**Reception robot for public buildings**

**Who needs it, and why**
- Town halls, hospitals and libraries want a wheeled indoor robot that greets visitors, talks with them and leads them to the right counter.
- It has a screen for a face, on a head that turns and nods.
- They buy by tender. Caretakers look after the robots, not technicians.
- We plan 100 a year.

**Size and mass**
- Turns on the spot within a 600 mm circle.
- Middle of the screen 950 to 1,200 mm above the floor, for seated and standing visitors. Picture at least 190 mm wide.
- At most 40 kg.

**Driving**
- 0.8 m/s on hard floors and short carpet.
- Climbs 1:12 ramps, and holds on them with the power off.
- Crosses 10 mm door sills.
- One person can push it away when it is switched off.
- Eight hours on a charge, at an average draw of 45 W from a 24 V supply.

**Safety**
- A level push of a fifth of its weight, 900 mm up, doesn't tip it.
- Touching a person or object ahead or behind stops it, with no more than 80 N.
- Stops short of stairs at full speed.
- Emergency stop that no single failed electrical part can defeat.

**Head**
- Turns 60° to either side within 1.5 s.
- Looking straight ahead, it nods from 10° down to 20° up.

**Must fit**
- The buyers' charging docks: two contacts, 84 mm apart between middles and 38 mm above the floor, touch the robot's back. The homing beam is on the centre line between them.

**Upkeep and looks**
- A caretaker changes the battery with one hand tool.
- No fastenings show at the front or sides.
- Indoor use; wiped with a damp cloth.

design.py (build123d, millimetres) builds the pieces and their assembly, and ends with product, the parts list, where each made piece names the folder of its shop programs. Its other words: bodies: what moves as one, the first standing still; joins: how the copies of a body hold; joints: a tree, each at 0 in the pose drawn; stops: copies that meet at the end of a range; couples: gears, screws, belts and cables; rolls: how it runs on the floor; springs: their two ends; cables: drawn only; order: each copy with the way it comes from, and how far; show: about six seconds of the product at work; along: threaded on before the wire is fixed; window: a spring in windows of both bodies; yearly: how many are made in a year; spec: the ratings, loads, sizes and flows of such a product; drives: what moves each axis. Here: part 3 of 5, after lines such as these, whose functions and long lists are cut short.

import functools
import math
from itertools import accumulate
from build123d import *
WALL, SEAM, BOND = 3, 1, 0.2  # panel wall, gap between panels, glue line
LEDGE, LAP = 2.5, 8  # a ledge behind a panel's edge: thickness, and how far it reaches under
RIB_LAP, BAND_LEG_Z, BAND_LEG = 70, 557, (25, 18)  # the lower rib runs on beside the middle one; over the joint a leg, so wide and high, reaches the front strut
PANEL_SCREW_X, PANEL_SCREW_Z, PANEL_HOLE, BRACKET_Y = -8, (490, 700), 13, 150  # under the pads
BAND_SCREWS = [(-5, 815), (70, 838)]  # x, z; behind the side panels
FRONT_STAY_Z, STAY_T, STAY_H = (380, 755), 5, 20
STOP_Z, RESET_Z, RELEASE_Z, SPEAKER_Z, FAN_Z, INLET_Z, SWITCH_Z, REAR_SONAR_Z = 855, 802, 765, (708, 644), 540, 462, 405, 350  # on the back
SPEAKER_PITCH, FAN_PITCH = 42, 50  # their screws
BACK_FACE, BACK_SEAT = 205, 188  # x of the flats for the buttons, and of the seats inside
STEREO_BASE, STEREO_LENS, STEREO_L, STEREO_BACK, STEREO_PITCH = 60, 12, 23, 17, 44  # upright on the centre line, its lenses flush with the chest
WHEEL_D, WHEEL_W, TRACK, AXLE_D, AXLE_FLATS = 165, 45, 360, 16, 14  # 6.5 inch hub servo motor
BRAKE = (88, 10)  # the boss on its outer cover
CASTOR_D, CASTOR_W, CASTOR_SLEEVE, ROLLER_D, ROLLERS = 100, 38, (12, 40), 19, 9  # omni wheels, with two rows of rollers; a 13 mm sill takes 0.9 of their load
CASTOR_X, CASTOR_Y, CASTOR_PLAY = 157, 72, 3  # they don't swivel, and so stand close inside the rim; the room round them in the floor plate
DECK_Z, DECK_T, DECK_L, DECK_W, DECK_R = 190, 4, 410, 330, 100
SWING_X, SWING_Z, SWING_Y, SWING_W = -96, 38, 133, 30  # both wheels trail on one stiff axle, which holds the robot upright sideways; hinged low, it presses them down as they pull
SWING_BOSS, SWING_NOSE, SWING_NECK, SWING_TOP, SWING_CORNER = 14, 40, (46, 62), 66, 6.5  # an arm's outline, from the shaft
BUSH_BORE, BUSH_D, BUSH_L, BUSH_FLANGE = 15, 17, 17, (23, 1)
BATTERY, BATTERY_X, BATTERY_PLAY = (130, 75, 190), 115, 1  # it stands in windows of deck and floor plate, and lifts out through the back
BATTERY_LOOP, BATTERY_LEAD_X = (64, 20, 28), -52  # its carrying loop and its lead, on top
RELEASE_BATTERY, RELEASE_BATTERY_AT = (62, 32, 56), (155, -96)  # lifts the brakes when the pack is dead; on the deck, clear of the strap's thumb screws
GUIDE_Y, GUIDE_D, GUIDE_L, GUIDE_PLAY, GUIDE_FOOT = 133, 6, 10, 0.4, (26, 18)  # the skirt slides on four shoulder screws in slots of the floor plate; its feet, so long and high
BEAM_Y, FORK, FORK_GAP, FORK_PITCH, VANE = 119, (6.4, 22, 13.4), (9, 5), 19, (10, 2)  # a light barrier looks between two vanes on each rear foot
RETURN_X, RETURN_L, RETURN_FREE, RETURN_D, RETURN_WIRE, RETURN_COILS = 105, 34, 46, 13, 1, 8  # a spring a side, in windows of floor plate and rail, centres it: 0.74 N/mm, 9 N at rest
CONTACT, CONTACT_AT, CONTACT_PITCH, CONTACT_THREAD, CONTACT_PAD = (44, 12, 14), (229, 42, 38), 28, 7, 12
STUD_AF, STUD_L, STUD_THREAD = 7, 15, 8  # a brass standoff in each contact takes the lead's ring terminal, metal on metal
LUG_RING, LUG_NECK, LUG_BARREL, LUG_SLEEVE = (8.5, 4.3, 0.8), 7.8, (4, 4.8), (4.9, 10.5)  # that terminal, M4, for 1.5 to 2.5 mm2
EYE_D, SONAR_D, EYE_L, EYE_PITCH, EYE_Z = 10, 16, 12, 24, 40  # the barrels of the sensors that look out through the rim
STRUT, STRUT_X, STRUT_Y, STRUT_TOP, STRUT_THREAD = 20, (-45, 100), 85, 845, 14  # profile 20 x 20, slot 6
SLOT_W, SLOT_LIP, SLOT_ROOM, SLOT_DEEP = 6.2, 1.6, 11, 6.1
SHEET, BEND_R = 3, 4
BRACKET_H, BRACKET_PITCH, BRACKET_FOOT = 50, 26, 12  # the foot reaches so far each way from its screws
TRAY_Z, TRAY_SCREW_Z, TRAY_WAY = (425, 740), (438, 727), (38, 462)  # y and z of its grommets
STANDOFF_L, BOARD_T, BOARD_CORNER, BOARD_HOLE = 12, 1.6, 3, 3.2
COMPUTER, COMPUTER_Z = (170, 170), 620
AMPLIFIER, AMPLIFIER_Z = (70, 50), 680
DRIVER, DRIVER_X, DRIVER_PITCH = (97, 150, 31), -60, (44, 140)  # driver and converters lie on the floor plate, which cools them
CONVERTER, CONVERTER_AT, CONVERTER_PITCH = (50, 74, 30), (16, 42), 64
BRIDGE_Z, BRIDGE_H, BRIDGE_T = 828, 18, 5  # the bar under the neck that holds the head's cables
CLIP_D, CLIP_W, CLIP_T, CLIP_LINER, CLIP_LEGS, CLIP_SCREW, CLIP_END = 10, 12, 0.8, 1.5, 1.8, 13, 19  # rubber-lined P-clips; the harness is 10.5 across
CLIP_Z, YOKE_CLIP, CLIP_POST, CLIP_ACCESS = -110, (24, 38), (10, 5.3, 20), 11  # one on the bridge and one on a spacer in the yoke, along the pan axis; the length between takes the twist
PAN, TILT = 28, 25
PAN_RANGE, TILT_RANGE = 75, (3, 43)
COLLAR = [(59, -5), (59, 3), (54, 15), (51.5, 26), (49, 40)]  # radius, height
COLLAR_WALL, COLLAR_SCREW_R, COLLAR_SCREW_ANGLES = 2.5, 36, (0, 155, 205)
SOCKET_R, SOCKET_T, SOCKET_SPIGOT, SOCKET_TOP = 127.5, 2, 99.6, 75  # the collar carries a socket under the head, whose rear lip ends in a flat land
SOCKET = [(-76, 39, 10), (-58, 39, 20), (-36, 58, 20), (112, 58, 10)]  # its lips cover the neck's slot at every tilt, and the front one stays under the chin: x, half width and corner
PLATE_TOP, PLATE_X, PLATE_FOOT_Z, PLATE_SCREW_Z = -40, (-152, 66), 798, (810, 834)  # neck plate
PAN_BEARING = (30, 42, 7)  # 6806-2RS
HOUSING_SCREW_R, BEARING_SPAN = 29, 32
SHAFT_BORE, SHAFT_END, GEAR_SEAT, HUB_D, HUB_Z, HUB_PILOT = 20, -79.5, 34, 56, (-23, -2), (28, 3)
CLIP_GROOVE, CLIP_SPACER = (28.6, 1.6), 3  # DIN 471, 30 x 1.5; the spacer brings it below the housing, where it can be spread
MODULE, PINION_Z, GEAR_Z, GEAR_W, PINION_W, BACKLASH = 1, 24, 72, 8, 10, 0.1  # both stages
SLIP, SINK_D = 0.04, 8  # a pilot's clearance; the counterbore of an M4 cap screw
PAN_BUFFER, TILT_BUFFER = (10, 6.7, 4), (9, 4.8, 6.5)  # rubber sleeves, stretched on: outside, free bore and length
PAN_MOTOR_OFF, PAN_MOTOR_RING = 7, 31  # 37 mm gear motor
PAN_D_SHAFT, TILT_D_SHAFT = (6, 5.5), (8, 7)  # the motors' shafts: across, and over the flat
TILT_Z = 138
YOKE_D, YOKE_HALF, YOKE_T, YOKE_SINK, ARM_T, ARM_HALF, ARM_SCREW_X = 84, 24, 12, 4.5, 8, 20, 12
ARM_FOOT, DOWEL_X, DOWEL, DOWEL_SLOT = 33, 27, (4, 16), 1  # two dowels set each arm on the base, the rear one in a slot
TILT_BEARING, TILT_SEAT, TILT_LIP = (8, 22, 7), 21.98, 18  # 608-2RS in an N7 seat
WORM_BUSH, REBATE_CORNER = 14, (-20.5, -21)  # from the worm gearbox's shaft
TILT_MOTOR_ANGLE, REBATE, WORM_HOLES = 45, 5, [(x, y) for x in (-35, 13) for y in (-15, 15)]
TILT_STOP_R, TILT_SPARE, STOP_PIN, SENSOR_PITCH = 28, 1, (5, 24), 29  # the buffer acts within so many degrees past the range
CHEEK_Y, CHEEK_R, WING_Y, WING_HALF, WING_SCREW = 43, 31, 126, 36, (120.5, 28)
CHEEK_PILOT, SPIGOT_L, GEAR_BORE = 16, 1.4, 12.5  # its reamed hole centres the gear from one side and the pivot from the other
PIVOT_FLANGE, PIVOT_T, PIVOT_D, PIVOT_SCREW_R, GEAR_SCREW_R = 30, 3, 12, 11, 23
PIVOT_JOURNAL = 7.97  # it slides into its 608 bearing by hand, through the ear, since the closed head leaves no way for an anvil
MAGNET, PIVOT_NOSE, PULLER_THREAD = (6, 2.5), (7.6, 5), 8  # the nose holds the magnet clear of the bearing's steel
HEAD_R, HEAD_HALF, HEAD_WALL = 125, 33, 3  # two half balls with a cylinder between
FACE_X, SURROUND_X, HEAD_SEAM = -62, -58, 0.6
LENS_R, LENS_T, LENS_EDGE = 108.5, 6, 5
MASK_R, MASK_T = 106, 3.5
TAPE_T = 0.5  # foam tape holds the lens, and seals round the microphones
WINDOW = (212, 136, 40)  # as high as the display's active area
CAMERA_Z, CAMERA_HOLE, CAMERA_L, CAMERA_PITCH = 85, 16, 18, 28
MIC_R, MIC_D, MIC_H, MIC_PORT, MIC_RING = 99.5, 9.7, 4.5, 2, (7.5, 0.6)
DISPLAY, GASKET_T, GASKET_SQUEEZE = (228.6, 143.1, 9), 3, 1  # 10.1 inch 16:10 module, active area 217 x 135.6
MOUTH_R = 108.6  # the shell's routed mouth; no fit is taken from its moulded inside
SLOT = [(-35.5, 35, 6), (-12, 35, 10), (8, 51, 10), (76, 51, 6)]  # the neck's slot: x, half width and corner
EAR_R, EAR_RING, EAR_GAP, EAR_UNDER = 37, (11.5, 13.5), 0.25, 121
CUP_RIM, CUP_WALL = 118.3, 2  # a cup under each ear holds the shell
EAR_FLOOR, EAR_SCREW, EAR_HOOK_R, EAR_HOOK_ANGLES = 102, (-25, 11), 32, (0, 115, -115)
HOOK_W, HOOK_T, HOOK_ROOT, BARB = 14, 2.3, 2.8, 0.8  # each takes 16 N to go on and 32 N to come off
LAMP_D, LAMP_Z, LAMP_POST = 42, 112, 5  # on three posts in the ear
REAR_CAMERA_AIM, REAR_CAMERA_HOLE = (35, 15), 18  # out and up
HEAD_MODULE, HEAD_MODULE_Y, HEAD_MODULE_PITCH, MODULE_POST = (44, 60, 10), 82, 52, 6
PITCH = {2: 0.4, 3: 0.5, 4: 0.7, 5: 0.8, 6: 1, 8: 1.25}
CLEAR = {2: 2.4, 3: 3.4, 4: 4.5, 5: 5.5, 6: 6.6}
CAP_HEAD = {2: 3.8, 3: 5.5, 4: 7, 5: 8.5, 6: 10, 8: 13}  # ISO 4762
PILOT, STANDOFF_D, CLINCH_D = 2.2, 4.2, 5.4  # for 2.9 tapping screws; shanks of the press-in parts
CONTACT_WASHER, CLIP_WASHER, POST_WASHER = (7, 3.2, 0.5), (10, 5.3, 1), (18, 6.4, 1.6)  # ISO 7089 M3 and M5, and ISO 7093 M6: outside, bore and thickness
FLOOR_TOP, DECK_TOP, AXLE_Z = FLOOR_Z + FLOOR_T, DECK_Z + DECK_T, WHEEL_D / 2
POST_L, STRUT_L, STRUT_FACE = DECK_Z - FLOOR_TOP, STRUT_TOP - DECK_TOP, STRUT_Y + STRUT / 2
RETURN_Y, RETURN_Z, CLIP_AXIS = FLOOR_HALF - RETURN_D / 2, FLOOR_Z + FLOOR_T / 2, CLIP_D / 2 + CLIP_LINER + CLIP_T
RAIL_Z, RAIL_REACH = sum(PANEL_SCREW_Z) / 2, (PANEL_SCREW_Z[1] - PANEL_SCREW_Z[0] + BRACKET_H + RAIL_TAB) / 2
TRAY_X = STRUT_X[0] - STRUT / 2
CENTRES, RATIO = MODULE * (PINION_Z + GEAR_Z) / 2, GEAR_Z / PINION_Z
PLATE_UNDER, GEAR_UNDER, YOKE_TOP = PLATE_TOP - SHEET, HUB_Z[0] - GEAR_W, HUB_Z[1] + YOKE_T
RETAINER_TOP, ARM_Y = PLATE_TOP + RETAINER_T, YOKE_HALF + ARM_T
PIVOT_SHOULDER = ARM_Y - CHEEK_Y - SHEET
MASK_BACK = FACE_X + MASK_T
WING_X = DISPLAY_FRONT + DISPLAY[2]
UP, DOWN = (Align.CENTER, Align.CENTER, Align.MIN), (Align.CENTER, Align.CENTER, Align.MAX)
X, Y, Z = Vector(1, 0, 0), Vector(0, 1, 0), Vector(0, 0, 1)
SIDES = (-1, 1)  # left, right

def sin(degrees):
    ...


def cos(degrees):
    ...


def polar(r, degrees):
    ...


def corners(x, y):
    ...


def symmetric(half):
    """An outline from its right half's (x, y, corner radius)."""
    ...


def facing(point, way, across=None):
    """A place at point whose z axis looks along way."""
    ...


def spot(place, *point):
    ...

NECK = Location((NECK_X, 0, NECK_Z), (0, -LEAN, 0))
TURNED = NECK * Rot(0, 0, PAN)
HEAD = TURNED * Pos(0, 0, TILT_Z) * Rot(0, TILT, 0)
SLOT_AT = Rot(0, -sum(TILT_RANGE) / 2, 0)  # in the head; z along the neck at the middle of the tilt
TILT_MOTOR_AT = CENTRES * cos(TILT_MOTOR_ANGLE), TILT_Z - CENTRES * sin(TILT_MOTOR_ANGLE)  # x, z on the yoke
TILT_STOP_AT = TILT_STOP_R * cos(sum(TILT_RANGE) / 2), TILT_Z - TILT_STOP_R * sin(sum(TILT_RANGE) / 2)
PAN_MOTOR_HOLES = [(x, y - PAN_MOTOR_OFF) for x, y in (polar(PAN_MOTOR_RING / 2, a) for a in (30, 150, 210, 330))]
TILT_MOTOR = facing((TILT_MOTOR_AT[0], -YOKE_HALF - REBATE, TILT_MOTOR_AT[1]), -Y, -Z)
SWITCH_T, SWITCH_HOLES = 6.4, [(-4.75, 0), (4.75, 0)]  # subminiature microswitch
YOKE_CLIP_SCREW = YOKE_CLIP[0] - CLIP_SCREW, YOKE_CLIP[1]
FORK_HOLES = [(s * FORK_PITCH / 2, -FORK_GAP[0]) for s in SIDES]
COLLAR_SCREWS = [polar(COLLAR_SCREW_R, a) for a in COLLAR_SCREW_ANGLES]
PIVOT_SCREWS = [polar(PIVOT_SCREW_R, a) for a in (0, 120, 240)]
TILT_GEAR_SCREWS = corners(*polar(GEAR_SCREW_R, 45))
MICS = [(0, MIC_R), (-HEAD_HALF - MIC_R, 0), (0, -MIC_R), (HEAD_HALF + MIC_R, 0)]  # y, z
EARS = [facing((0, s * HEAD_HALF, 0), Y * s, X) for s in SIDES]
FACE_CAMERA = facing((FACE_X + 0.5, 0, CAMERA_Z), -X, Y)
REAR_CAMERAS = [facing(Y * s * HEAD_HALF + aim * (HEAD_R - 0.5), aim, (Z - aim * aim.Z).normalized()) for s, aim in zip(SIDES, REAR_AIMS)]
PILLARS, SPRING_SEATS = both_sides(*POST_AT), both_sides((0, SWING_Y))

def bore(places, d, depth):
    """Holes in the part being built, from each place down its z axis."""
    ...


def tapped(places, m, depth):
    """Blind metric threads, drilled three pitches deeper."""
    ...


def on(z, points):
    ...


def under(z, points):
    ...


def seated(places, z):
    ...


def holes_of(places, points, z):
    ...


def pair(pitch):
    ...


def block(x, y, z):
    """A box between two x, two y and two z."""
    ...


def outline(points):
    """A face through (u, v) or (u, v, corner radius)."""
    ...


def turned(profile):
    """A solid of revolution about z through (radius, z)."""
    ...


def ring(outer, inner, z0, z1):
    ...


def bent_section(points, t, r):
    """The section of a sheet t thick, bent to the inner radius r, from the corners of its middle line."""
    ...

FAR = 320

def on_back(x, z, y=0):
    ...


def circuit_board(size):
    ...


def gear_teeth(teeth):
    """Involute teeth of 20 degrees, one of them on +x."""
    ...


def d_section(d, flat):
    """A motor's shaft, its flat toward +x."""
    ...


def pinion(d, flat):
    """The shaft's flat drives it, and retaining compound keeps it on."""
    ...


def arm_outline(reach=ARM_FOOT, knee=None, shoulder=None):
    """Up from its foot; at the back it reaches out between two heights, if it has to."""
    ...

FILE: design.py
def arm_holes(outside):
    """In the arm being built: the seat of a 608 bearing, from the outside, and the screws and dowels into the base."""
    bore([Pos(0, TILT_Z, ARM_T)], TILT_LIP, ARM_T)
    bore([outside], TILT_SEAT, TILT_BEARING[2])
    with Locations(outside):
        Cone(TILT_SEAT / 2, TILT_SEAT / 2 + 0.5, 0.5, align=DOWN, mode=Mode.SUBTRACT)
    bore(on(ARM_T, [(s * ARM_SCREW_X, HUB_Z[1] + YOKE_T / 2) for s in SIDES]), CLEAR[5], ARM_T)
    bore([Pos(-DOWEL_X, HUB_Z[1] + YOKE_T / 2, ARM_T)], DOWEL[0], ARM_T)
    with BuildSketch() as slot:
        with Locations((DOWEL_X, HUB_Z[1] + YOKE_T / 2)):
            SlotCenterToCenter(DOWEL_SLOT, DOWEL[0])
    extrude(slot.sketch, amount=ARM_T, mode=Mode.SUBTRACT)


def make_motor_arm():
    """The left arm; the worm gearbox lies in a rebate on its inner face."""
    x, z = TILT_MOTOR_AT
    with BuildPart() as arm:
        extrude(arm_outline(x + 22, 60, z - 23), amount=ARM_T)
        arm_holes(Pos(0, TILT_Z, ARM_T))
        with BuildSketch():
            with Locations((x + REBATE_CORNER[0], z + REBATE_CORNER[1])):
                RectangleRounded(100, 100, 6, align=(Align.MIN, Align.MIN))
        extrude(amount=REBATE, mode=Mode.SUBTRACT)
        bore([Pos(x, z, ARM_T)], WORM_BUSH, ARM_T)
        bore([Pos(*YOKE_CLIP_SCREW, ARM_T)], CLIP_ACCESS, ARM_T)
        bore(on(ARM_T, [(x + b, z - a) for a, b in WORM_HOLES]), CLEAR[4], ARM_T)
    return arm.part


def make_sensor_arm():
    with BuildPart() as arm:
        extrude(arm_outline(), amount=ARM_T)
        arm_holes(facing((0, TILT_Z, 0), -Z))
        bore([Pos(*TILT_STOP_AT, ARM_T)], STOP_PIN[0], ARM_T)
        bore(on(ARM_T, [(s * SENSOR_PITCH / 2, TILT_Z) for s in SIDES]), 3, ARM_T)  # tapped, as is the next
        bore([Pos(*YOKE_CLIP_SCREW, ARM_T)], 5, ARM_T)
    return arm.part


def make_tilt_pinion():
    return pinion(*TILT_D_SHAFT)


def gear_spigot():
    """From its end to the gear's face."""
    r, top = (CHEEK_PILOT - SLIP) / 2, GEAR_W + SPIGOT_L
    return [(r - 0.3, top), (r, top - 0.3), (r, GEAR_W)]


def make_tilt_gear():
    top = GEAR_W + SPIGOT_L
    with BuildPart() as gear:
        extrude(gear_teeth(GEAR_Z), amount=GEAR_W, dir=Z)
        add(turned([(0, top), *gear_spigot(), (0, GEAR_W)]))
        bore([Pos(0, 0, top)], GEAR_BORE, top)
        bore(on(GEAR_W, TILT_GEAR_SCREWS), 4, GEAR_W)  # tapped
        bore(on(GEAR_W, PIVOT_SCREWS), CLEAR[3], GEAR_W)  # room for the tips of the pivot's screws
    return gear.part


def make_cheek():
    """About the tilt axis, z outward. Its wing holds the display in the face frame; its notch ends the tilt."""
    t, half = SHEET, (TILT_RANGE[1] - TILT_RANGE[0]) / 2 + TILT_SPARE + math.degrees(TILT_BUFFER[0] / 2 / TILT_STOP_R)
    knee = WING_X + 12
    with BuildSketch() as notch:
        Polygon((0, 0), *[polar(2 * CHEEK_R, s * half) for s in SIDES], align=None)
        Circle(TILT_STOP_R - TILT_BUFFER[0] / 2 - 1, mode=Mode.SUBTRACT)
    with BuildPart() as cheek:
        with BuildSketch(Plane.XZ):
            add(bent_section([(knee, t / 2), (WING_X + t / 2, t / 2), (WING_X + t / 2, WING_Y - CHEEK_Y)], t, BEND_R))
        extrude(amount=WING_HALF, both=True)
        with BuildSketch():
            Circle(CHEEK_R)
            Polygon((knee, -WING_HALF), (0, -CHEEK_R), (0, CHEEK_R), (knee, WING_HALF), align=None)
            add(notch.sketch, mode=Mode.SUBTRACT)
        extrude(amount=t)
        bore([Pos(0, 0, t)], CHEEK_PILOT, t)
        bore(on(t, TILT_GEAR_SCREWS), CLEAR[4], t)
        bore(on(t, PIVOT_SCREWS), 3, t)  # tapped
        bore([facing((WING_X, s * WING_SCREW[1], WING_SCREW[0] - CHEEK_Y), -X) for s in SIDES], CLEAR[3], t)
        bore([facing((WING_X, s * HEAD_MODULE_PITCH / 2, HEAD_MODULE_Y - CHEEK_Y), -X) for s in SIDES], STANDOFF_D, t)
    return cheek.part


def pivot_profile():
    """From the nose to the flange."""
    nose, journal, body, spigot = PIVOT_NOSE[0] / 2, PIVOT_JOURNAL / 2, PIVOT_D / 2, (CHEEK_PILOT - SLIP) / 2
    shoulder, end = PIVOT_SHOULDER, PIVOT_SHOULDER - TILT_BEARING[2]
    return [(nose, end - PIVOT_NOSE[1]), (nose, end - 0.5), (journal, end), (journal, shoulder), (body - 0.3, shoulder), (body, shoulder + 0.3), (body, -SPIGOT_L),
            (spigot - 0.3, -SPIGOT_L), (spigot, 0.3 - SPIGOT_L), (spigot, 0)]


def make_pivot():
    """Flange and spigot on the cheek, journal bonded in a 608 bearing, a pocket for the sensor's magnet, and a thread to pull it out by."""
    tip = pivot_profile()[0][1]
    with BuildPart() as pivot:
        add(turned([(0, tip), *pivot_profile(), (PIVOT_FLANGE / 2, 0), (PIVOT_FLANGE / 2, PIVOT_T), (0, PIVOT_T)]))
        bore(on(PIVOT_T, PIVOT_SCREWS), CLEAR[3], PIVOT_T)
        bore([facing((0, 0, tip), -Z)], MAGNET[0] + 0.1, MAGNET[1])
        tapped([Pos(0, 0, PIVOT_T)], 4, PULLER_THREAD)
    return pivot.part


# ================================================================ collar and head
def capsule(r):
    """Two half balls with a cylinder between, about the tilt axis."""
    with BuildPart() as solid:
        with BuildSketch():
            SlotCenterToCenter(2 * HEAD_HALF, 2 * r, rotation=90)
            split(bisect_by=Plane.YZ)
        revolve(axis=Axis.Y)
    return solid.part


def oval(r, x0, x1):
    """The face's outline, between two x."""
    with BuildPart() as prism:
        with BuildSketch(Plane.YZ.offset(x0)):
            SlotCenterToCenter(2 * HEAD_HALF, 2 * r)
        extrude(amount=x1 - x0)
    return prism.part


def collar_body(inset):
    points = [(r - inset, z) for r, z in COLLAR]
    with BuildPart() as body:
        with BuildSketch(Plane.XZ):
            with BuildLine():
                Polyline(points[-1], (0, points[-1][1]), (0, points[0][1]), *points[:2])
                Spline(*points[1:])
            make_face()
        revolve(axis=Axis.Z)
    return body.part


def make_collar():
    """It turns with the head; its rim is the saddle of the socket."""
    floor = HUB_Z[1]
    with BuildPart() as collar:
        add(collar_body(0))
        add(Pos(0, 0, TILT_Z) * capsule(SOCKET_R + SOCKET_T + BOND / 2), mode=Mode.SUBTRACT)
        add(collar_body(COLLAR_WALL), mode=Mode.SUBTRACT)
        add(ring(2 * COLLAR[1][0] - COLLAR_WALL, HUB_D + 1, floor - SHEET, floor))  # floor and bosses
        with Locations(*on(floor, COLLAR_SCREWS)):
            Cylinder(4.5, 9, align=DOWN)
        bore(on(floor, COLLAR_SCREWS), 4, 7)
    return collar.part


def make_neck_socket():
    """The head's ball rolls in it; its front lip never stands clear of the face, so it leaves no gap that closes. A spigot locates it in the collar."""
    axis = Pos(0, 0, TILT_Z)
    with BuildPart() as socket:
        with BuildSketch():
            add(outline(symmetric(SOCKET)))
            Circle(SOCKET_SPIGOT / 2 - SOCKET_T, mode=Mode.SUBTRACT)
        extrude(amount=SOCKET_TOP)
        add(axis * capsule(SOCKET_R + SOCKET_T), mode=Mode.INTERSECT)
        add(ring(SOCKET_SPIGOT, SOCKET_SPIGOT - 2 * SOCKET_T, 0, TILT_Z) & axis * capsule(SOCKET_R + SOCKET_T + 4))
        add(axis * capsule(SOCKET_R), mode=Mode.SUBTRACT)
    return socket.part


def make_face_lens():
    with BuildPart() as lens:
        with BuildSketch():
            SlotCenterToCenter(2 * HEAD_HALF, 2 * LENS_R)
        extrude(amount=LENS_T)
        fillet(lens.edges().group_by(Axis.Z)[-1], LENS_EDGE)
        bore(on(LENS_T, MICS), MIC_PORT, LENS_T)
        bore(on(LENS_T, MICS), *MIC_RING)
    return lens.part


def make_lens_tape():
    with BuildPart() as tape:
        with BuildSketch():
            SlotCenterToCenter(2 * HEAD_HALF, 2 * MASK_R)
            RectangleRounded(*WINDOW, mode=Mode.SUBTRACT)
        extrude(amount=TAPE_T)
        bore([Pos(0, CAMERA_Z, TAPE_T)], CAMERA_HOLE, TAPE_T)
        bore(on(TAPE_T, MICS), 3 * MIC_PORT, TAPE_T)
    return tape.part


def camera_bosses(at, length):
    """Two bosses, in the piece being built, for the board of the camera whose lens ends at this place."""
    seats = [at * facing((s * CAMERA_PITCH / 2, 0, -CAMERA_L), -Z) for s in SIDES]
    with Locations(*seats):
        Cylinder(3.5, length, align=DOWN)
    bore(seats, PILOT, 9)


def make_face_frame():
    """The black mask behind the lens, with the display's window. All behind it is."""
    wing_seats = [facing((WING_X, y, z), X) for y, z in corners(*WING_SCREW)]
    ear_seats = [at * Pos(EAR_SCREW[0], s * EAR_SCREW[1], EAR_FLOOR) for at in EARS for s in SIDES]
    with BuildPart() as frame:
        add(oval(MASK_R, FACE_X, MASK_BACK))
        with BuildSketch(Plane.YZ.offset(FACE_X)):
            RectangleRounded(*WINDOW)
            with Locations((0, CAMERA_Z)):
                Circle(CAMERA_HOLE / 2)
            with Locations(*MICS):
                Circle(MIC_D / 2 + 0.15)
        extrude(amount=MASK_T, mode=Mode.SUBTRACT)
        with BuildSketch(Plane.YZ.offset(MASK_BACK)):  # fences that locate the display
            with Locations(*corners(DISPLAY[0] / 4, DISPLAY[1] / 2 + 1.8)):
                Rectangle(30, 3)
            with Locations(*corners(DISPLAY[0] / 2 + 2.8, WING_SCREW[1])):
                Rectangle(5, 6)
        extrude(amount=WING_X - MASK_BACK - 3)
        with Locations(*wing_seats):
            Cylinder(4.5, WING_X - MASK_BACK, align=DOWN)
        bore(wing_seats, 4, 7)
        with Locations(*[at * Pos(6, 0) for at in ear_seats]):  # posts that carry the ear cups
            Box(EAR_SCREW[0] + 6 - MASK_BACK, 9, 8, align=(Align.MAX, Align.CENTER, Align.MAX))
        bore(ear_seats, 4, 8)
        camera_bosses(FACE_CAMERA, CAMERA_L - MASK_T + 1)
    return frame.part


def make_face_surround():
    """The ring behind the lens, with a lip that pilots the shell's mouth."""
    with BuildPart() as surround:
        add(oval(MOUTH_R - 0.3, SURROUND_X, SURROUND_X + 3))
        chamfer(surround.faces().sort_by(Axis.X)[-1].edges(), 0.8)
        with Locations((SURROUND_X, 0, 0)):  # room for the display's corners
            Box(LAP, DISPLAY[0] + 4, DISPLAY[1] + 4, align=(Align.MIN, Align.CENTER, Align.CENTER), mode=Mode.SUBTRACT)
        add(capsule(HEAD_R) & block((FACE_X, SURROUND_X), (-FAR, FAR), (-FAR, FAR)))
        add(oval(MASK_R + BOND / 2, FACE_X, SURROUND_X + 3), mode=Mode.SUBTRACT)
    return surround.part


def hook(length):
    """A snap hook that hangs from z = length, its arm against y = 0 and its barb toward +y under z = 0; a ramp of 45 degrees lets it go."""
    with BuildPart() as arm:
        with BuildSketch(Plane.YZ):
            Polygon((-HOOK_ROOT, length), (-HOOK_T, HEAD_WALL + 1), (-HOOK_T, -4), (-0.6, -4), (BARB, -BARB - 0.4), (BARB, -BARB), (0, 0), (0, length), align=None)
        extrude(amount=HOOK_W / 2, both=True)
    return arm.part


def ear_hooks():
    return [Rot(0, 0, a - 90) * Pos(0, EAR_HOOK_R, EAR_FLOOR - BOND / 2) for a in EAR_HOOK_ANGLES]


def neck_slot():
    """Wide at the back, where it passes over the tilt drive."""
    return outline(symmetric(SLOT))


def make_head_shell():
    """The surround's lip in its mouth and the cups in its ears hold it, by routed edges only."""
    with BuildPart() as shell:
        add(capsule(HEAD_R))
        add(capsule(HEAD_R - HEAD_WALL), mode=Mode.SUBTRACT)
        add(block((-FAR, SURROUND_X + HEAD_SEAM), (-FAR, FAR), (-FAR, FAR)), mode=Mode.SUBTRACT)
        add(oval(MOUTH_R, FACE_X, 0), mode=Mode.SUBTRACT)
        with BuildSketch(Plane(SLOT_AT)):
            add(neck_slot())
        extrude(amount=-FAR, mode=Mode.SUBTRACT)
        bore(seated(EARS, HEAD_R), 2 * (EAR_R + EAR_GAP), 20)
        bore(seated(REAR_CAMERAS, 2), REAR_CAMERA_HOLE, 8)
    return shell.part


def make_ear_cup():
    """Goes in through the shell's ear, onto the frame's posts; the ear panel's hooks catch under its floor."""
    r, floor_top, opening = EAR_R + EAR_GAP - BOND / 2, EAR_FLOOR + HEAD_WALL, PIVOT_FLANGE / 2
    with BuildPart() as cup:
        add(turned([(opening, EAR_FLOOR), (r - 1, EAR_FLOOR), (r, EAR_FLOOR + 1), (r, CUP_RIM), (r - CUP_WALL, CUP_RIM), (r - CUP_WALL, floor_top), (opening, floor_top)]))
        bore(on(floor_top, [(EAR_SCREW[0], s * EAR_SCREW[1]) for s in SIDES]), CLEAR[3], HEAD_WALL)
        with Locations(*[at * Pos(0, -HOOK_T / 2 - BARB / 2) for at in ear_hooks()]):
            Box(HOOK_W + 1, HOOK_T + BARB + 0.4, HEAD_WALL + 1, align=UP, mode=Mode.SUBTRACT)
    return cup.part


def make_camera_mount():
    """Glued in the head shell, its spigot in a rear camera's hole."""
    with BuildPart() as mount:
        with BuildSketch(Plane.XY.offset(-HEAD_WALL - 4)):
            SlotOverall(CAMERA_PITCH + 20, 24)
        extrude(amount=4)
        camera_bosses(Location(), CAMERA_L - HEAD_WALL - 2)
        with Locations((0, 0, 0.5 - HEAD_R)):
            Sphere(HEAD_R - HEAD_WALL - BOND / 2, rotation=(90, 0, 0), mode=Mode.INTERSECT)
        Cylinder((REAR_CAMERA_HOLE - BOND) / 2, HEAD_WALL + 1, align=DOWN)
        bore([Location()], 14.5, HEAD_WALL + 4)
    return mount.part


def ear_cap(r0, r1, z0):
    """The head's ball between two radii round the ear's axis, from z0 outward."""
    with BuildPart() as solid:
        with BuildSketch(Plane.XZ):
            Circle(HEAD_R)
            with Locations((r0, z0)):
                Rectangle(r1 - r0, HEAD_R, align=(Align.MIN, Align.MIN), mode=Mode.INTERSECT)
        revolve(axis=Axis.Z)
    return solid.part


def make_ear_panel():
    """Snaps into the ear's cup, over its screws, and is drawn off with a suction cup."""
    spigot, foot = EAR_R - CUP_WALL, CUP_RIM - 2
    with BuildPart() as panel:
        add(ear_cap(EAR_RING[1] + BOND / 2, EAR_R, foot))
        add(ring(2 * EAR_R + 2, 2 * spigot, foot, CUP_RIM), mode=Mode.SUBTRACT)
        add(turned([(0, foot), (spigot - 1.5, foot), (spigot - 1.5, CUP_RIM), (EAR_RING[1], EAR_UNDER), (0, EAR_UNDER)]), mode=Mode.SUBTRACT)
        with Locations(*ear_hooks()):
            add(hook(CUP_RIM - EAR_FLOOR + 1.5))
        with Locations(*on(LAMP_Z, [polar((LAMP_D - LAMP_POST) / 2, a) for a in (60, 180, 300)])):
            Cylinder(LAMP_POST / 2, EAR_UNDER - LAMP_Z + 0.5, align=UP)
    return panel.part


def make_ear_light():
    """A clear ring, with a floor that spreads the light and carries the cap."""
    with BuildPart() as light:
        add(ear_cap(EAR_RING[0], EAR_RING[1], EAR_UNDER - 1))
        with Locations((0, 0, EAR_UNDER)):
            Cylinder(EAR_RING[1], 2, align=DOWN)
    return light.part


def make_ear_cap():
    return ear_cap(0, EAR_RING[0] - BOND / 2, EAR_UNDER)


def make_display_gasket():
    with BuildPart() as gasket:
        with BuildSketch():
            RectangleRounded(DISPLAY[0], DISPLAY[1], 6)
            RectangleRounded(WINDOW[0] + 1, WINDOW[1] + 1, WINDOW[2], mode=Mode.SUBTRACT)
        extrude(amount=GASKET_T)
    return gasket.part


# ================================================================ bought fasteners, bearings and fittings
def hex_socket(top, across, depth):
    with BuildSketch(Plane.XY.offset(top)) as socket:
        RegularPolygon(across / 2, 6, major_radius=False)
    extrude(socket.sketch, amount=-depth, mode=Mode.SUBTRACT)


@functools.cache
def make_cap_screw(m, length):
    """ISO 4762."""
    head = CAP_HEAD[m] / 2
    with BuildPart() as screw:
        add(turned([(0, -length), (0.38 * m, -length), (m / 2, 0.12 * m - length), (m / 2, 0), (head, 0), (head, 0.9 * m), (head - 0.1 * m, m), (0, m)]))
        hex_socket(m, 0.8 * m, 0.55 * m)
    return screw.part


@functools.cache
def make_button_screw(m, length):
    """ISO 7380."""
    head, high = min(0.95 * m, 5.25), 0.55 * m
    with BuildPart() as screw:
        add(turned([(0, -length), (0.38 * m, -length), (m / 2, 0.12 * m - length), (m / 2, 0), (head, 0), (head, 0.2 * high), (0.8 * head, 0.6 * high), (0.45 * head, high), (0, high)]))
        hex_socket(high, 0.6 * m, 0.35 * m)
    return screw.part


@functools.cache
def make_tapping_screw(length):
    """2.9, pan head."""
    with BuildPart() as screw:
        add(turned([(0, -length), (0.3, -length), (1.45, 2.3 - length), (1.45, 0), (2.75, 0), (2.75, 1.4), (1.8, 2.4), (0, 2.4)]))
        with Locations(Pos(0, 0, 2.4), Location((0, 0, 2.4), (0, 0, 90))):
            Box(3, 0.7, 1.4, align=DOWN, mode=Mode.SUBTRACT)
    return screw.part


def hex_nut(thread, across, z0, z1):
    with BuildPart() as nut:
        with BuildSketch(Plane.XY.offset(z0)):
            RegularPolygon(across / 2, 6, major_radius=False)
            Circle(thread / 2, mode=Mode.SUBTRACT)
        extrude(amount=z1 - z0)
    return nut.part


def make_shoulder_screw():
    """ISO 7379, 6 x 10, M5; its shoulder seats on z = 0."""
    r, head = GUIDE_D / 2, GUIDE_L + 4.5
    with BuildPart() as screw:
        add(turned([(0, -9.5), (2, -9.5), (2.5, -9), (2.5, -2.4), (1.85, -2.4), (1.85, 0), (r, 0), (r, GUIDE_L), (5, GUIDE_L), (5, head - 0.4), (4.6, head), (0, head)]))
        hex_socket(head, 3, 2.5)
    return screw.part


def make_thumb_screw():
    """DIN 464, M4 x 8; drawn without its knurl."""
    return turned([(0, -8), (1.6, -8), (2, -7.6), (2, 0), (4, 0), (4, 6), (8, 6, 0.4), (8, 9.5, 0.4), (0, 9.5)])


def make_dowel(size):
    """ISO 2338."""
    r, length = size[0] / 2, size[1]
    return turned([(0, 0), (0.8 * r, 0), (r, 0.2 * r), (r, length - 0.2 * r), (0.8 * r, length), (0, length)])


@functools.cache
def make_insert(m, length):
    return ring(m + 1, m, -length, 0)


@functools.cache
def make_clinch_nut():
    return turned([(2, -0.9), (CLINCH_D / 2, -0.9), (CLINCH_D / 2, 0), (3.95, 0), (3.95, 2), (2, 2)])


@functools.cache
def make_standoff(length):
    return ring(STANDOFF_D, 3, 0, length)


@functools.cache
def make_slot_nut():
    """M5, for slot 6; its shoulders bear under the lips at z = 0, and a sprung ball on the slot's floor keeps it where it is put."""
    with BuildPart() as nut:
        with BuildSketch(Plane.YZ.offset(-4.5)):
            add(outline([(-2.9, 1.3), (-2.9, 0), (-5, 0), (-5, -2.1), (-4, -3.1), (4, -3.1), (5, -2.1), (5, 0), (2.9, 0), (2.9, 1.3)]))
        extrude(amount=12)
        with Locations((5.2, 0, SLOT_LIP - SLOT_DEEP + 1.5)):
            Sphere(1.5)
        bore([Pos(0, 0, 2)], 5, 6)
    return nut.part


@functools.cache
def make_spring_pin(size):
    """ISO 8752, as it sits in its hole; free, it is 0.5 larger."""
    r, length = size[0] / 2, size[1]
    with BuildPart() as pin:
        Cylinder(r, length, align=DOWN)
        chamfer(pin.edges().filter_by(GeomType.CIRCLE), 0.4 * r, 0.2 * r)
        bore([Location()], 1.2 * r, length)
        add(block((-0.3, 0.3), (-r, 0), (-length, 0)), mode=Mode.SUBTRACT)
    return pin.part


def make_buffer(size):
    return ring(*size[:2], 0, size[2])


def make_washer(size):
    outer, inner, t = size
    return ring(outer, inner, 0, t)


def make_clip_band():
    """P-clip, drawn closed; the cables run along y."""
    t, r, bend, upper = CLIP_T, CLIP_AXIS - CLIP_T / 2, CLIP_LINER + CLIP_T / 2, CLIP_LEGS - CLIP_T / 2
    fall = math.degrees(math.asin((CLIP_AXIS - upper - bend) / (r + bend)))
    knee = (r + bend) * cos(fall)
    with BuildPart() as band:
        with BuildLine(Plane.XZ) as path:
            Line((CLIP_END, t / 2), (0, t / 2))
            CenterArc((0, CLIP_AXIS), r, -90, -270 - fall)
            CenterArc((knee, upper + bend), bend, 180 - fall, 90 + fall)
            Line((knee, upper), (CLIP_END, upper))
        with BuildSketch(Plane((CLIP_END, 0, t / 2), Y, -X)):
            Rectangle(CLIP_W, t)
        sweep(path=path.line)
        bore([Pos(CLIP_SCREW, 0, CLIP_LEGS)], CLIP_WASHER[1], CLIP_LEGS)
    return band.part


def make_clip_liner():
    """A channel that grips the band's edges; the screw presses its lips flat on the face below."""
    with BuildPart() as liner:
        with BuildSketch(Plane.YZ) as channel:
            with Locations((0, (CLIP_T + CLIP_LINER - 0.8) / 2)):
                Rectangle(CLIP_W + 2.4, CLIP_T + CLIP_LINER + 0.8)
            with Locations((0, CLIP_T / 2)):
                Rectangle(CLIP_W + 0.1, CLIP_T + 0.1, mode=Mode.SUBTRACT)
            with Locations((0, -0.5)):
                Rectangle(CLIP_W - 4, 1.2, mode=Mode.SUBTRACT)
        extrude(amount=CLIP_D / 2)
        revolve(channel.sketch, axis=Axis((0, 0, CLIP_AXIS), Y), revolution_arc=285)
        split(bisect_by=Plane.XY)
    return liner.part


def make_stud():
    """Male-female hexagon standoff, M4; its hexagon seats on z = 0."""
    undercut = 1.5 * PITCH[4]
    with BuildPart() as stud:
        Cylinder(0.59 * STUD_AF, STUD_L, align=UP)
        chamfer(stud.edges().filter_by(GeomType.CIRCLE), 0.08 * STUD_AF)
        with BuildSketch():
            RegularPolygon(STUD_AF / 2, 6, major_radius=False, rotation=30)
        extrude(amount=STUD_L, mode=Mode.INTERSECT)
        bore([Pos(0, 0, STUD_L)], 4, STUD_THREAD)
        Cylinder(2 - 0.65 * PITCH[4], undercut, align=DOWN)
        with Locations((0, 0, -undercut)):
            Cylinder(2, STUD_THREAD - undercut, align=DOWN)
        chamfer(stud.edges().group_by(Axis.Z)[0], 0.6 * PITCH[4])
    return stud.part


def make_lug():
    """Crimp ring terminal; the wire leaves along +x."""
    (outer, hole, t), (barrel, length) = LUG_RING, LUG_BARREL
    with BuildPart() as lug:
        with BuildSketch():
            Circle(outer / 2)
            Rectangle(LUG_NECK - 0.2, 0.85 * barrel, align=(Align.MIN, Align.CENTER))
            Circle(hole / 2, mode=Mode.SUBTRACT)
        extrude(amount=t)
        with Locations(facing((LUG_NECK - t, 0, barrel / 2), X)):
            add(ring(barrel, barrel - 2 * t, 0, length))
    return lug.part


def make_lug_sleeve():
    with BuildPart() as sleeve:
        with Locations(facing((LUG_NECK, 0, LUG_BARREL[0] / 2), X)):
            add(ring(LUG_SLEEVE[0], LUG_BARREL[0] + 0.06, 0, LUG_SLEEVE[1]))
    return sleeve.part


def make_magnet():
    return turned([(0, 0), (MAGNET[0] / 2, 0), (MAGNET[0] / 2, MAGNET[1]), (0, MAGNET[1])])


def make_circlip():
    """DIN 471, 30 x 1.5, as it sits in its groove."""
    inner = CLIP_GROOVE[0] / 2
    with BuildPart() as clip:
        with BuildSketch():
            with Locations((0, 0.7)):
                Circle(inner + 2.8)
            Rectangle(12, inner + 5, align=(Align.CENTER, Align.MAX))
            Circle(inner + 4.8, mode=Mode.INTERSECT)
            Circle(inner, mode=Mode.SUBTRACT)
            Rectangle(4.2, 2 * inner, align=(Align.CENTER, Align.MAX), mode=Mode.SUBTRACT)
            with Locations((-4, -16.5), (4, -16.5)):
                Circle(1, mode=Mode.SUBTRACT)
        extrude(amount=1.5)
    return clip.part


def make_inner_ring(size):
    shaft, seat, width = size
    return ring(shaft + 0.32 * (seat - shaft), shaft, 0, width)


def make_outer_ring(size):
    """With its balls and seals."""
    shaft, seat, width = size
    inner, land = (shaft + 0.32 * (seat - shaft)) / 2 + 0.05, (seat - 0.32 * (seat - shaft)) / 2
    return turned([(inner, 0.3), (land, 0.3), (land, 0), (seat / 2, 0), (seat / 2, width), (land, width), (land, width - 0.3), (inner, width - 0.3)])


def make_bush():
    """Its flange seats on z = 0."""
    inner, outer, (flange, t) = BUSH_BORE / 2, BUSH_D / 2, BUSH_FLANGE
    return turned([(inner, t - BUSH_L), (outer - 0.5, t - BUSH_L), (outer, t - BUSH_L + 0.8), (outer, 0), (flange / 2, 0), (flange / 2, t), (inner + 0.3, t), (inner, t - 0.3)])


def make_grommet(size, t):
    """For a plate t thick, whose top lies on z = 0."""
    hole, inner = size[0] / 2, size[1] / 2
    flange = 2 * hole - inner
    return turned([(inner, 2, 0.8), (flange, 2, 0.8), (flange, 0), (hole, 0), (hole, -t), (hole + 0.8, -t), (hole - 0.5, -t - 2), (inner, -t - 2, 0.8)])


# ================================================================ bought wheels and motors
def make_castor_sleeve():
    """The inner rings of the castor's two bearings, with the tube between them."""
    return ring(CASTOR_SLEEVE[0], 8.1, -CASTOR_SLEEVE[1] / 2, CASTOR_SLEEVE[1] / 2)


def make_castor_wheel():
    """About its axle; the rollers of one row stand in the gaps of the other."""
    r, half, row = CASTOR_D / 2, CASTOR_W / 2, (CASTOR_W - ROLLER_D) / 2
    ring_r, span, inner = r - ROLLER_D / 2, 90 / ROLLERS + 1, CASTOR_SLEEVE[0] / 2 + 0.05
    with BuildPart() as roller:
        with BuildSketch():
            with Locations((0, -ring_r)):
                Circle(r)
            Rectangle(2 * r * sin(span), ROLLER_D, align=(Align.CENTER, Align.MIN), mode=Mode.INTERSECT)
        revolve(axis=Axis.X)
    with BuildPart() as wheel:
        add(turned([(inner, -half), (14, -half), (16, 3 - half), (ring_r - 2, 3 - half), (ring_r - 2, half - 3), (16, half - 3), (14, half), (inner, half)]))
        with Locations(*[Rot(0, 0, 180 * k / ROLLERS) * Pos(0, ring_r, row * SIDES[k % 2]) for k in range(2 * ROLLERS)]):
            add(roller.part)
    return wheel.part


HUB_MOTOR_D, AXLE_END = 128, SWING_Y - SWING_W / 2 - 2 - TRACK / 2


def make_hub_stator():
    """About the wheel's middle, z outward; the axle has two flats and a collar."""
    collar, r = SWING_Y + SWING_W / 2 - TRACK / 2, AXLE_D / 2
    with BuildPart() as stator:
        add(turned([(0, AXLE_END), (r - 1, AXLE_END), (r, AXLE_END + 1), (r, collar), (r + 2, collar), (r + 2, -14), (52, -14), (52, 14), (0, 14)]))
        for s in SIDES:
            add(block((-r, r), (s * AXLE_FLATS / 2, s * AXLE_D), (AXLE_END, collar)), mode=Mode.SUBTRACT)
    return stator.part


def make_hub_rotor():
    r, half = HUB_MOTOR_D / 2, WHEEL_W / 2
    with BuildPart() as rotor:
        add(turned([(AXLE_D / 2 + 2.05, -half), (24, -half), (28, 3 - half), (r, 3 - half), (r, half - 3), (50, half - 3), (BRAKE[0] / 2, half), (BRAKE[0] / 2, half + BRAKE[1], 3), (0, half + BRAKE[1]), (0, 14.2), (52.5, 14.2), (52.5, -14.2), (AXLE_D / 2 + 2.05, -14.2)]))
        with Locations(*on(3 - half, [polar(r - 6, 60 * k) for k in range(6)])):
            Cylinder(3, 2, align=DOWN)  # the cover's screws
    return rotor.part


def make_tyre():
    r, half = HUB_MOTOR_D / 2, WHEEL_W / 2
    return turned([(r, 3 - half), (r + 4, -half), (WHEEL_D / 2, -half, 10), (WHEEL_D / 2, half, 10), (r + 4, half), (r, half - 3)])

def make_pan_motor():
    """37 mm spur gear motor, with its encoder at the back."""
    with BuildPart() as motor:
        with Locations((0, -PAN_MOTOR_OFF)):
            add(turned([(0, 0), (18.5, 0), (18.5, -26.5), (17.25, -26.5), (17.25, -57.3, 2), (5, -57.3), (5, -59.8), (16.25, -59.8), (16.25, -61.4), (7, -61.4), (7, -70.3), (0, -70.3)]))
        with Locations((0, -PAN_MOTOR_OFF - 11, -59.8)):
            Box(15, 6, 7, align=DOWN)  # socket for six wires
        Cylinder(6, 6, align=UP)
        bore([Pos(0, 0, 6)], PAN_D_SHAFT[0] + 0.06, 12)
        bore(on(0, PAN_MOTOR_HOLES), 3, 4)
    return motor.part


def motor_shaft(size, z0, z1):
    with BuildPart() as shaft:
        with Locations((0, 0, z0)):
            Cylinder(size[0] / 2, z1 - z0 - 12, align=UP)
        with BuildSketch(Plane.XY.offset(z1)):
            add(d_section(*size))
        extrude(amount=-12)
    return shaft.part


def make_pan_motor_shaft():
    return motor_shaft(PAN_D_SHAFT, -5.9, 21)


def make_tilt_motor():
    """Worm gearbox 58 x 40 x 33, with its motor toward -x."""
    with BuildPart() as motor:
        with BuildSketch():
            with Locations((-11, 0)):
                RectangleRounded(58, 40, 3)
        extrude(amount=-33)
        Cylinder(6.5, 1, align=UP)
        bore([Pos(0, 0, 1)], TILT_D_SHAFT[0] + 0.1, 34)
        bore(on(0, WORM_HOLES), 4, 6)
        with Locations(facing((-40, 0, -16.5), -X, Y)):
            add(turned([(0, 0), (15.75, 0), (15.75, 52, 1.5), (6.3, 52), (6.3, 54.4), (0, 54.4)]))
            with Locations((-10.4, 0, 52), (10.4, 0, 52)):
                Box(0.5, 2.8, 8, align=UP)  # solder tags
    return motor.part


def make_tilt_motor_shaft():
    return motor_shaft(TILT_D_SHAFT, -33, 15)


# ================================================================ bought electrics
def make_battery():
    length, width, high = BATTERY_LOOP
    with BuildPart() as pack:
        Box(*BATTERY, align=UP)
        fillet(pack.edges(), 4)
        with BuildSketch(Plane.XZ):
            with Locations((-3, BATTERY[2])):
                RectangleRounded(length, 2 * high, 12)
                RectangleRounded(length - 6, 2 * high - 6, 9, mode=Mode.SUBTRACT)
        extrude(amount=width / 2, both=True)
    return pack.part


def make_release_battery():
    with BuildPart() as pack:
        Box(*RELEASE_BATTERY, align=UP)
        fillet(pack.edges(), 2)
    return pack.part


def fins(x, y, z, count):
    """Ribs along x, on the part being built, between two z."""
    with BuildSketch(Plane.XY.offset(z[0])) as ribs:
        with Locations(*[(sum(x) / 2, y[0] + (y[1] - y[0]) * k / (count - 1)) for k in range(count)]):
            Rectangle(x[1] - x[0], 1.5)
    extrude(ribs.sketch, amount=z[1] - z[0])


DRIVER_PORT_X, DRIVER_PORT_Z = DRIVER[0] / 2 - 8.5, 18


def make_wheel_driver():
    x, y = DRIVER[0] / 2, DRIVER[1] / 2
    with BuildPart() as driver:
        Box(DRIVER[0], DRIVER[1], 4, align=UP)
        add(block((-x, x - 18), (11 - y, y - 11), (4, DRIVER[2] - 6)))
        fins((-x, x - 18), (13 - y, y - 13), (DRIVER[2] - 6, DRIVER[2]), 15)
        with Locations(*[(DRIVER_PORT_X, at, 4) for at in (-48, -16, 16, 48)]):
            Box(12, 28, DRIVER_PORT_Z - 4, align=UP)  # plug-in terminals
        bore(on(4, corners(DRIVER_PITCH[0] / 2, DRIVER_PITCH[1] / 2)), CLEAR[4], 4)
    return driver.part


def make_converter():
    x, y = CONVERTER[0] / 2, CONVERTER[1] / 2 - 11
    with BuildPart() as converter:
        Box(CONVERTER[0], CONVERTER[1], 3, align=UP)
        add(block((-x, x), (-y, y), (3, CONVERTER[2] - 8)))
        fins((12 - x, x), (1 - y, y - 1), (CONVERTER[2] - 8, CONVERTER[2]), 9)
        add(block((-x, 10 - x), (4 - y, y - 4), (CONVERTER[2] - 8, CONVERTER[2])))  # terminals
        bore(on(3, [(0, s * CONVERTER_PITCH / 2) for s in SIDES]), CLEAR[4], 3)
    return converter.part


COMPUTER_PORTS = {"supply": (60, -1), "base": (-10, -1), "wheels": (16, -1), "link": (38, -1), "fan": (-38, -1), "display": (-30, 1), "hub": (-10, 1), "stereo": (25, 1), "sound": (55, 1)}  # x, and lower or upper edge


def make_computer():
    """Carrier board with its module, heat sink, fan and sockets."""
    with BuildPart() as computer:
        add(circuit_board(COMPUTER))
        add(block((-43.5, 43.5), (-25, 25), (BOARD_T, 14)))
        fins((-43.5, -4), (-24, 24), (14, 30), 11)
        add(block((-2, 43.5), (-23, 23), (14, 27)))
        add(Pos(21, 0) * ring(42, 18, 20, 27), mode=Mode.SUBTRACT)
        with Locations(*[(x, s * (COMPUTER[1] / 2 - 8), BOARD_T) for x, s in COMPUTER_PORTS.values()]):
            Box(16, 16, 11, align=UP)
    return computer.part


AMPLIFIER_PORTS = {"supply": (-14, -19), "sound": (-14, 19), "upper speaker": (14, 19), "lower speaker": (14, -19)}


def make_amplifier():
    with BuildPart() as amplifier:
        add(circuit_board(AMPLIFIER))
        add(block((-12, 12), (-10, 10), (BOARD_T, 5)))
        fins((-12, 12), (-9, 9), (5, 16), 5)
        with Locations(*on(BOARD_T, corners(23, 6))):
            Cylinder(4, 12, align=UP)
        with Locations(*on(BOARD_T, AMPLIFIER_PORTS.values())):
            Box(10, 8, 10, align=UP)
    return amplifier.part


def make_head_module():
    """A cased board with two ears; its sockets are in the lid."""
    with BuildPart() as module:
        with BuildSketch():
            RectangleRounded(HEAD_MODULE[0], HEAD_MODULE[0], 3)
        extrude(amount=HEAD_MODULE[2])
        with BuildSketch():
            SlotOverall(HEAD_MODULE[1], 10, rotation=90)
        extrude(amount=3.5)
        bore(on(3.5, [(0, s * HEAD_MODULE_PITCH / 2) for s in SIDES]), CLEAR[3], 3.5)
    return module.part


def make_display():
    with BuildPart() as display:
        with BuildSketch():
            RectangleRounded(*DISPLAY[:2], 2)
        extrude(amount=-DISPLAY[2])
        with Locations((0, 0, -DISPLAY[2])):
            Box(64, 70, 5, align=DOWN)  # its driver board, under a shield
    return display.part


def make_camera():
    """Board camera with an M12 lens, whose front lies on z = 0."""
    with BuildPart() as camera:
        add(turned([(0, -1), (4, -1), (5.5, 0), (7, 0), (7, -4), (6, -4), (6, -10), (7.5, -10), (7.5, -CAMERA_L), (0, -CAMERA_L)]))
        with Locations((0, 0, -CAMERA_L)):
            Box(CAMERA_PITCH + 8, 18, BOARD_T, align=DOWN)
            Box(10, 6, 5, align=DOWN)  # socket
        bore(on(-CAMERA_L, [(s * CAMERA_PITCH / 2, 0) for s in SIDES]), 3.2, BOARD_T)
    return camera.part


def make_stereo_camera():
    with BuildPart() as camera:
        with BuildSketch():
            RectangleRounded(24, STEREO_BASE + 20, 4)
        extrude(amount=12)
        with Locations(*on(12, [(0, s * STEREO_BASE / 2) for s in SIDES])):
            Cylinder(STEREO_LENS / 2, STEREO_L - 12, align=UP)
        bore([facing((0, s * STEREO_PITCH / 2, 0), -Z) for s in SIDES], 3, 6)
    return camera.part


def make_microphone():
    return turned([(0, 0), (MIC_D / 2, 0, 0.4), (MIC_D / 2, MIC_H), (0, MIC_H)])


def make_ear_lamp():
    with BuildPart() as lamp:
        Cylinder(LAMP_D / 2, BOARD_T, align=UP)
        with Locations((0, 0, BOARD_T)):
            with PolarLocations(12.5, 8):
                Box(5, 5, 1.5, align=UP)
        Box(8, 5, 5, align=DOWN)  # socket
    return lamp.part


def make_angle_sensor():
    """A cap over the pivot's nose; its chip lies 1 mm from the magnet."""
    with BuildPart() as sensor:
        Box(20, 20, 10, align=UP)
        with BuildSketch():
            SlotCenterToCenter(SENSOR_PITCH, 7.5)
        extrude(amount=2)
        bore(on(2, pair(SENSOR_PITCH)), 3.2, 2)
        bore(under(0, [(0, 0)]), 12, PIVOT_NOSE[1])
    return sensor.part


@functools.cache
def make_eye(d):
    """A sensor's barrel on a board with two holes, and a socket behind it."""
    with BuildPart() as sensor:
        Cylinder(d / 2, EYE_L, align=UP)
        Box(EYE_PITCH + 7, d + 2, BOARD_T, align=DOWN)
        Box(10, 5, BOARD_T + 4, align=DOWN)
        bore(on(0, pair(EYE_PITCH)), 3.2, BOARD_T)
    return sensor.part


def make_light_barrier():
    """T-shaped fork on z = 0; its beam stands on the z axis, and it opens toward +y."""
    (wide, long, high), (deep, gap), tip = FORK, FORK_GAP, 3
    with BuildPart() as fork:
        add(block((-wide / 2, wide / 2), (tip - long, tip), (0, high)))
        add(block((-wide, wide), (tip - deep, tip), ((high - gap) / 2, (high + gap) / 2)), mode=Mode.SUBTRACT)
        with BuildSketch():
            with Locations((0, -deep)):
                SlotCenterToCenter(FORK_PITCH, 6)
        extrude(amount=SHEET)
        bore(on(SHEET, FORK_HOLES), 3.2, SHEET)
    return fork.part


LEVER_HINGE = (-8.6, 7.6, SWITCH_T / 2)


def make_switch_case():
    """Subminiature microswitch, 20 x 10."""
    with BuildPart() as case:
        add(block((-9.9, 9.9), (-2.9, 7.3), (0, SWITCH_T)))
        bore(on(SWITCH_T, SWITCH_HOLES), 2.35, SWITCH_T)
        with Locations(LEVER_HINGE):
            Cylinder(0.65, 3.8, mode=Mode.SUBTRACT)
        with Locations(*[(x, -6.1, SWITCH_T / 2) for x in (-8, 0.8, 8)]):
            Box(0.5, 6.4, 3.2)
    return case.part


def make_switch_lever():
    with BuildPart() as lever:
        with Locations(Location(LEVER_HINGE, (0, 0, 12.5))):
            Cylinder(0.6, 3.6)
            Box(16, 0.3, 3.6, align=(Align.MIN, Align.CENTER, Align.CENTER))
    return lever.part


def make_stop_body():
    """Emergency stop, 22 mm; its collar seats on z = 0."""
    return turned([(0, -13), (11, -13), (11, 0), (14.75, 0), (14.75, 11, 1.2), (9.15, 11), (9.15, 5), (0, 5)])


def make_stop_head():
    return turned([(0, 10), (9, 10), (9, 20), (20, 20, 1.5), (20, 39, 9.5), (0, 39)])


def make_stop_nut():
    return ring(29, 22, -9, -3)


def make_stop_contacts():
    with BuildPart() as contacts:
        add(block((-14.75, 14.75), (-14.75, 14.75), (-13, -19)))
        for s in SIDES:
            add(block((s * 0.15, s * 9.85), (-19, 19), (-19, -47)))
    return contacts.part


def make_button_body():
    with BuildPart() as body:
        add(turned([(0, -26), (7, -26), (7, -15), (8, -15), (8, 0), (9, 0), (9, 1.2), (8.2, 2), (6.1, 2), (6.1, -3), (0, -3)]))
        with Locations((-4, 0, -26), (4, 0, -26)):
            Box(0.5, 2.8, 7, align=DOWN)
    return body.part


def make_button_cap():
    return turned([(0, -0.5), (6, -0.5), (6, 2.3, 0.25), (0, 2.3)])


def make_button_nut():
    return hex_nut(16, 18, -6, -3)


def make_inlet():
    """GX16 socket with two pins; it comes through the panel from behind, and its flange seats on z = 0."""
    with BuildPart() as inlet:
        add(turned([(0, -7.5), (8, -7.5), (8, -2.5), (9.5, -2.5), (9.5, 0), (8, 0), (8, 11.1), (7.6, 11.5), (6.6, 11.5), (6.6, 1), (0, 1)]))
        with Locations(*on(-12, pair(7.6))):
            Cylinder(1, 21.5, align=UP)
    return inlet.part


def make_inlet_nut():
    return hex_nut(16, 18, 2, 4)


def make_rocker_body():
    """Round rocker switch for a 23 mm hole; two sprung wings catch behind the panel."""
    with BuildPart() as body:
        add(turned([(0, -17), (11.35, -17), (11.35, 0), (13, 0), (13, 2.2, 1), (0, 2.2)]))
        with BuildSketch(Plane.XZ):
            add(outline([(-12.1, -2), (-11.2, -12), (11.2, -12), (12.1, -2)]))
        extrude(amount=2, both=True)
        Sphere(9.8, mode=Mode.SUBTRACT)
        with Locations((0, -3.5, -17), (0, 3.5, -17)):
            Box(6.3, 0.8, 8, align=DOWN)
    return body.part


def make_rocker():
    with BuildPart() as rocker:
        Sphere(9.6)
        with BuildSketch(Plane.YZ):
            add(outline([(-10, 2), (0, 2), (10, 5.5), (10, 10), (-10, 10)]))
        extrude(amount=10, both=True, mode=Mode.SUBTRACT)
    return rocker.part


def make_speaker():
    """52 mm; the front of its flange lies on z = 0."""
    with BuildPart() as speaker:
        with BuildSketch():
            RectangleRounded(52, 52, 5)
        extrude(amount=-0.8)
        add(turned([(0, -0.8), (23.4, -0.8), (21, -18), (19, -18), (19, -21), (20, -21), (20, -29), (19, -29), (19, -32), (0, -32)]))
        add(turned([(0, -10), (8, -13), (20, -1), (22.5, 1), (0, 1)]), mode=Mode.SUBTRACT)  # the cone
        bore(on(0, corners(SPEAKER_PITCH / 2, SPEAKER_PITCH / 2)), 3.4, 0.8)
    return speaker.part


def make_fan_frame():
    """60 x 60 x 15; it blows toward -z."""
    with BuildPart() as frame:
        with BuildSketch():
            RectangleRounded(60, 60, 4)
            Circle(28.5, mode=Mode.SUBTRACT)
        extrude(amount=15)
        with BuildSketch():
            Circle(14.5)
            with PolarLocations(21.5, 3, -90):
                Rectangle(16, 3.8)
        extrude(amount=2.4)
        bore(on(15, corners(FAN_PITCH / 2, FAN_PITCH / 2)), 4.3, 15)
    return frame.part


def make_fan_rotor():
    with BuildPart() as rotor:
        add(turned([(0, 2.5), (14.5, 2.5), (14.5, 14.5, 1), (0, 14.5)]))
        with Locations(*[Rot(0, 0, 360 * k / 7) * Location((20, 0, 8.6), (38, 0, 0)) for k in range(7)]):
            Box(14, 15, 0.9)
    return rotor.part


# ================================================================ where every copy stands
def on_flanks(points):
    """On the struts' outer faces, left and right."""
    return [facing((x, s * STRUT_FACE, z), Y * s, Z) for s in SIDES for x, z in points]


HERE = [Location()]
CASTORS = [facing((x, y, CASTOR_D / 2), Y * -y, X) for x, y in corners(CASTOR_X, CASTOR_Y)]  # z looks inward
AXLE_SEATS = on(AXLE_Z, SPRING_SEATS)
SWING = facing((SWING_X, 0, SWING_Z), -Y, X)
SPIGOTS = on(SWING_Z + SWING_TOP, SPRING_SEATS) + under(DECK_Z, SPRING_SEATS)
WHEELS = [facing((0, s * TRACK / 2, AXLE_Z), Y * s, X) for s in SIDES]
CONTACTS = [on_back(CONTACT_AT[0], CONTACT_AT[2], s * CONTACT_AT[1]) for s in SIDES]
LUGS = [facing(spot(at, 0, 0, -STUD_L), -X, -Y * s) for s, at in zip(SIDES, CONTACTS)]  # their wires leave inward
CONVERTERS = [Pos(CONVERTER_AT[0], s * CONVERTER_AT[1], FLOOR_TOP) for s in SIDES]
BRACKET_SEATS = on_flanks([(x, z + e * BRACKET_PITCH / 2) for z in PANEL_SCREW_Z for x in STRUT_X for e in SIDES])
PLATE_SEATS = on_flanks([(x, z) for x in STRUT_X for z in PLATE_SCREW_Z])
TRAY_SEATS = [facing((TRAY_X, s * STRUT_Y, z), -X, Z) for s in SIDES for z in TRAY_SCREW_Z]
CHEST_SEATS, LEG_SEATS = on_flanks([(STRUT_X[0], z) for z in FRONT_STAY_Z]), on_flanks([(STRUT_X[0], BAND_LEG_Z)])
BACK_SEATS = on_flanks([(STRUT_X[1], RAIL_Z + e * RAIL_REACH) for e in SIDES])
BRIDGE_SEATS = [facing((STRUT_X[1] + STRUT / 2, s * STRUT_Y, BRIDGE_Z), X, Z) for s in SIDES]
CROWNS = [facing((PANEL_SCREW_X, s * BRACKET_Y, z), Y * s) for s in SIDES for z in PANEL_SCREW_Z]
BAND_SEATS = seated(on_flanks(BAND_SCREWS), SHEET)
STOP_AT, RESET_AT, RELEASE_AT, ROCKER_AT = (on_back(BACK_FACE, z) for z in (STOP_Z, RESET_Z, RELEASE_Z, SWITCH_Z))
INLET_AT = on_back(BACK_FACE - 2, INLET_Z)
RETURNS = [facing((RETURN_X, s * RETURN_Y, RETURN_Z), X) for s in SIDES]
SPEAKERS = [on_back(BACK_SEAT, z) for z in SPEAKER_Z]
FAN_AT = facing((BACK_SEAT, 0, FAN_Z), -X, -Y)
FLIP = Rot(180, 0, 0)
PAN_DRIVE = NECK * Location((-CENTRES, 0, PLATE_UNDER), (0, 0, 180 / PINION_Z - RATIO * PAN))
TILT_DRIVE = TURNED * TILT_MOTOR * Rot(0, 0, 90 + 180 / PINION_Z + RATIO * TILT)
PAN_BEARINGS = [NECK * Pos(0, 0, z) for z in (PLATE_TOP - BEARING_SPAN, PLATE_TOP - PAN_BEARING[2])]
ARM_FACES = [TURNED * facing((0, s * ARM_Y, TILT_Z), Y * s, X) for s in SIDES]
CHEEKS = [HEAD * facing((0, s * CHEEK_Y, 0), Y * s, X) for s in SIDES]
SENSOR_AT = TURNED * facing((0, YOKE_HALF, TILT_Z), -Y, X)
TILT_STOP = TURNED * facing((TILT_STOP_AT[0], YOKE_HALF, TILT_STOP_AT[1]), Y, (TILT_STOP_AT[0], 0, TILT_STOP_AT[1] - TILT_Z))
FACE = HEAD * facing((0, 0, 0), -X, -Y)  # z out of the face
CAMERAS = [HEAD * at for at in (FACE_CAMERA, *REAR_CAMERAS)]
EAR_AXES = [HEAD * at for at in EARS]
MODULES = [HEAD * facing((WING_X + MODULE_POST, s * HEAD_MODULE_Y, 0), X, Y) for s in SIDES]
MODULE_SEATS = holes_of(MODULES, [(0, s * HEAD_MODULE_PITCH / 2) for s in SIDES], 0)
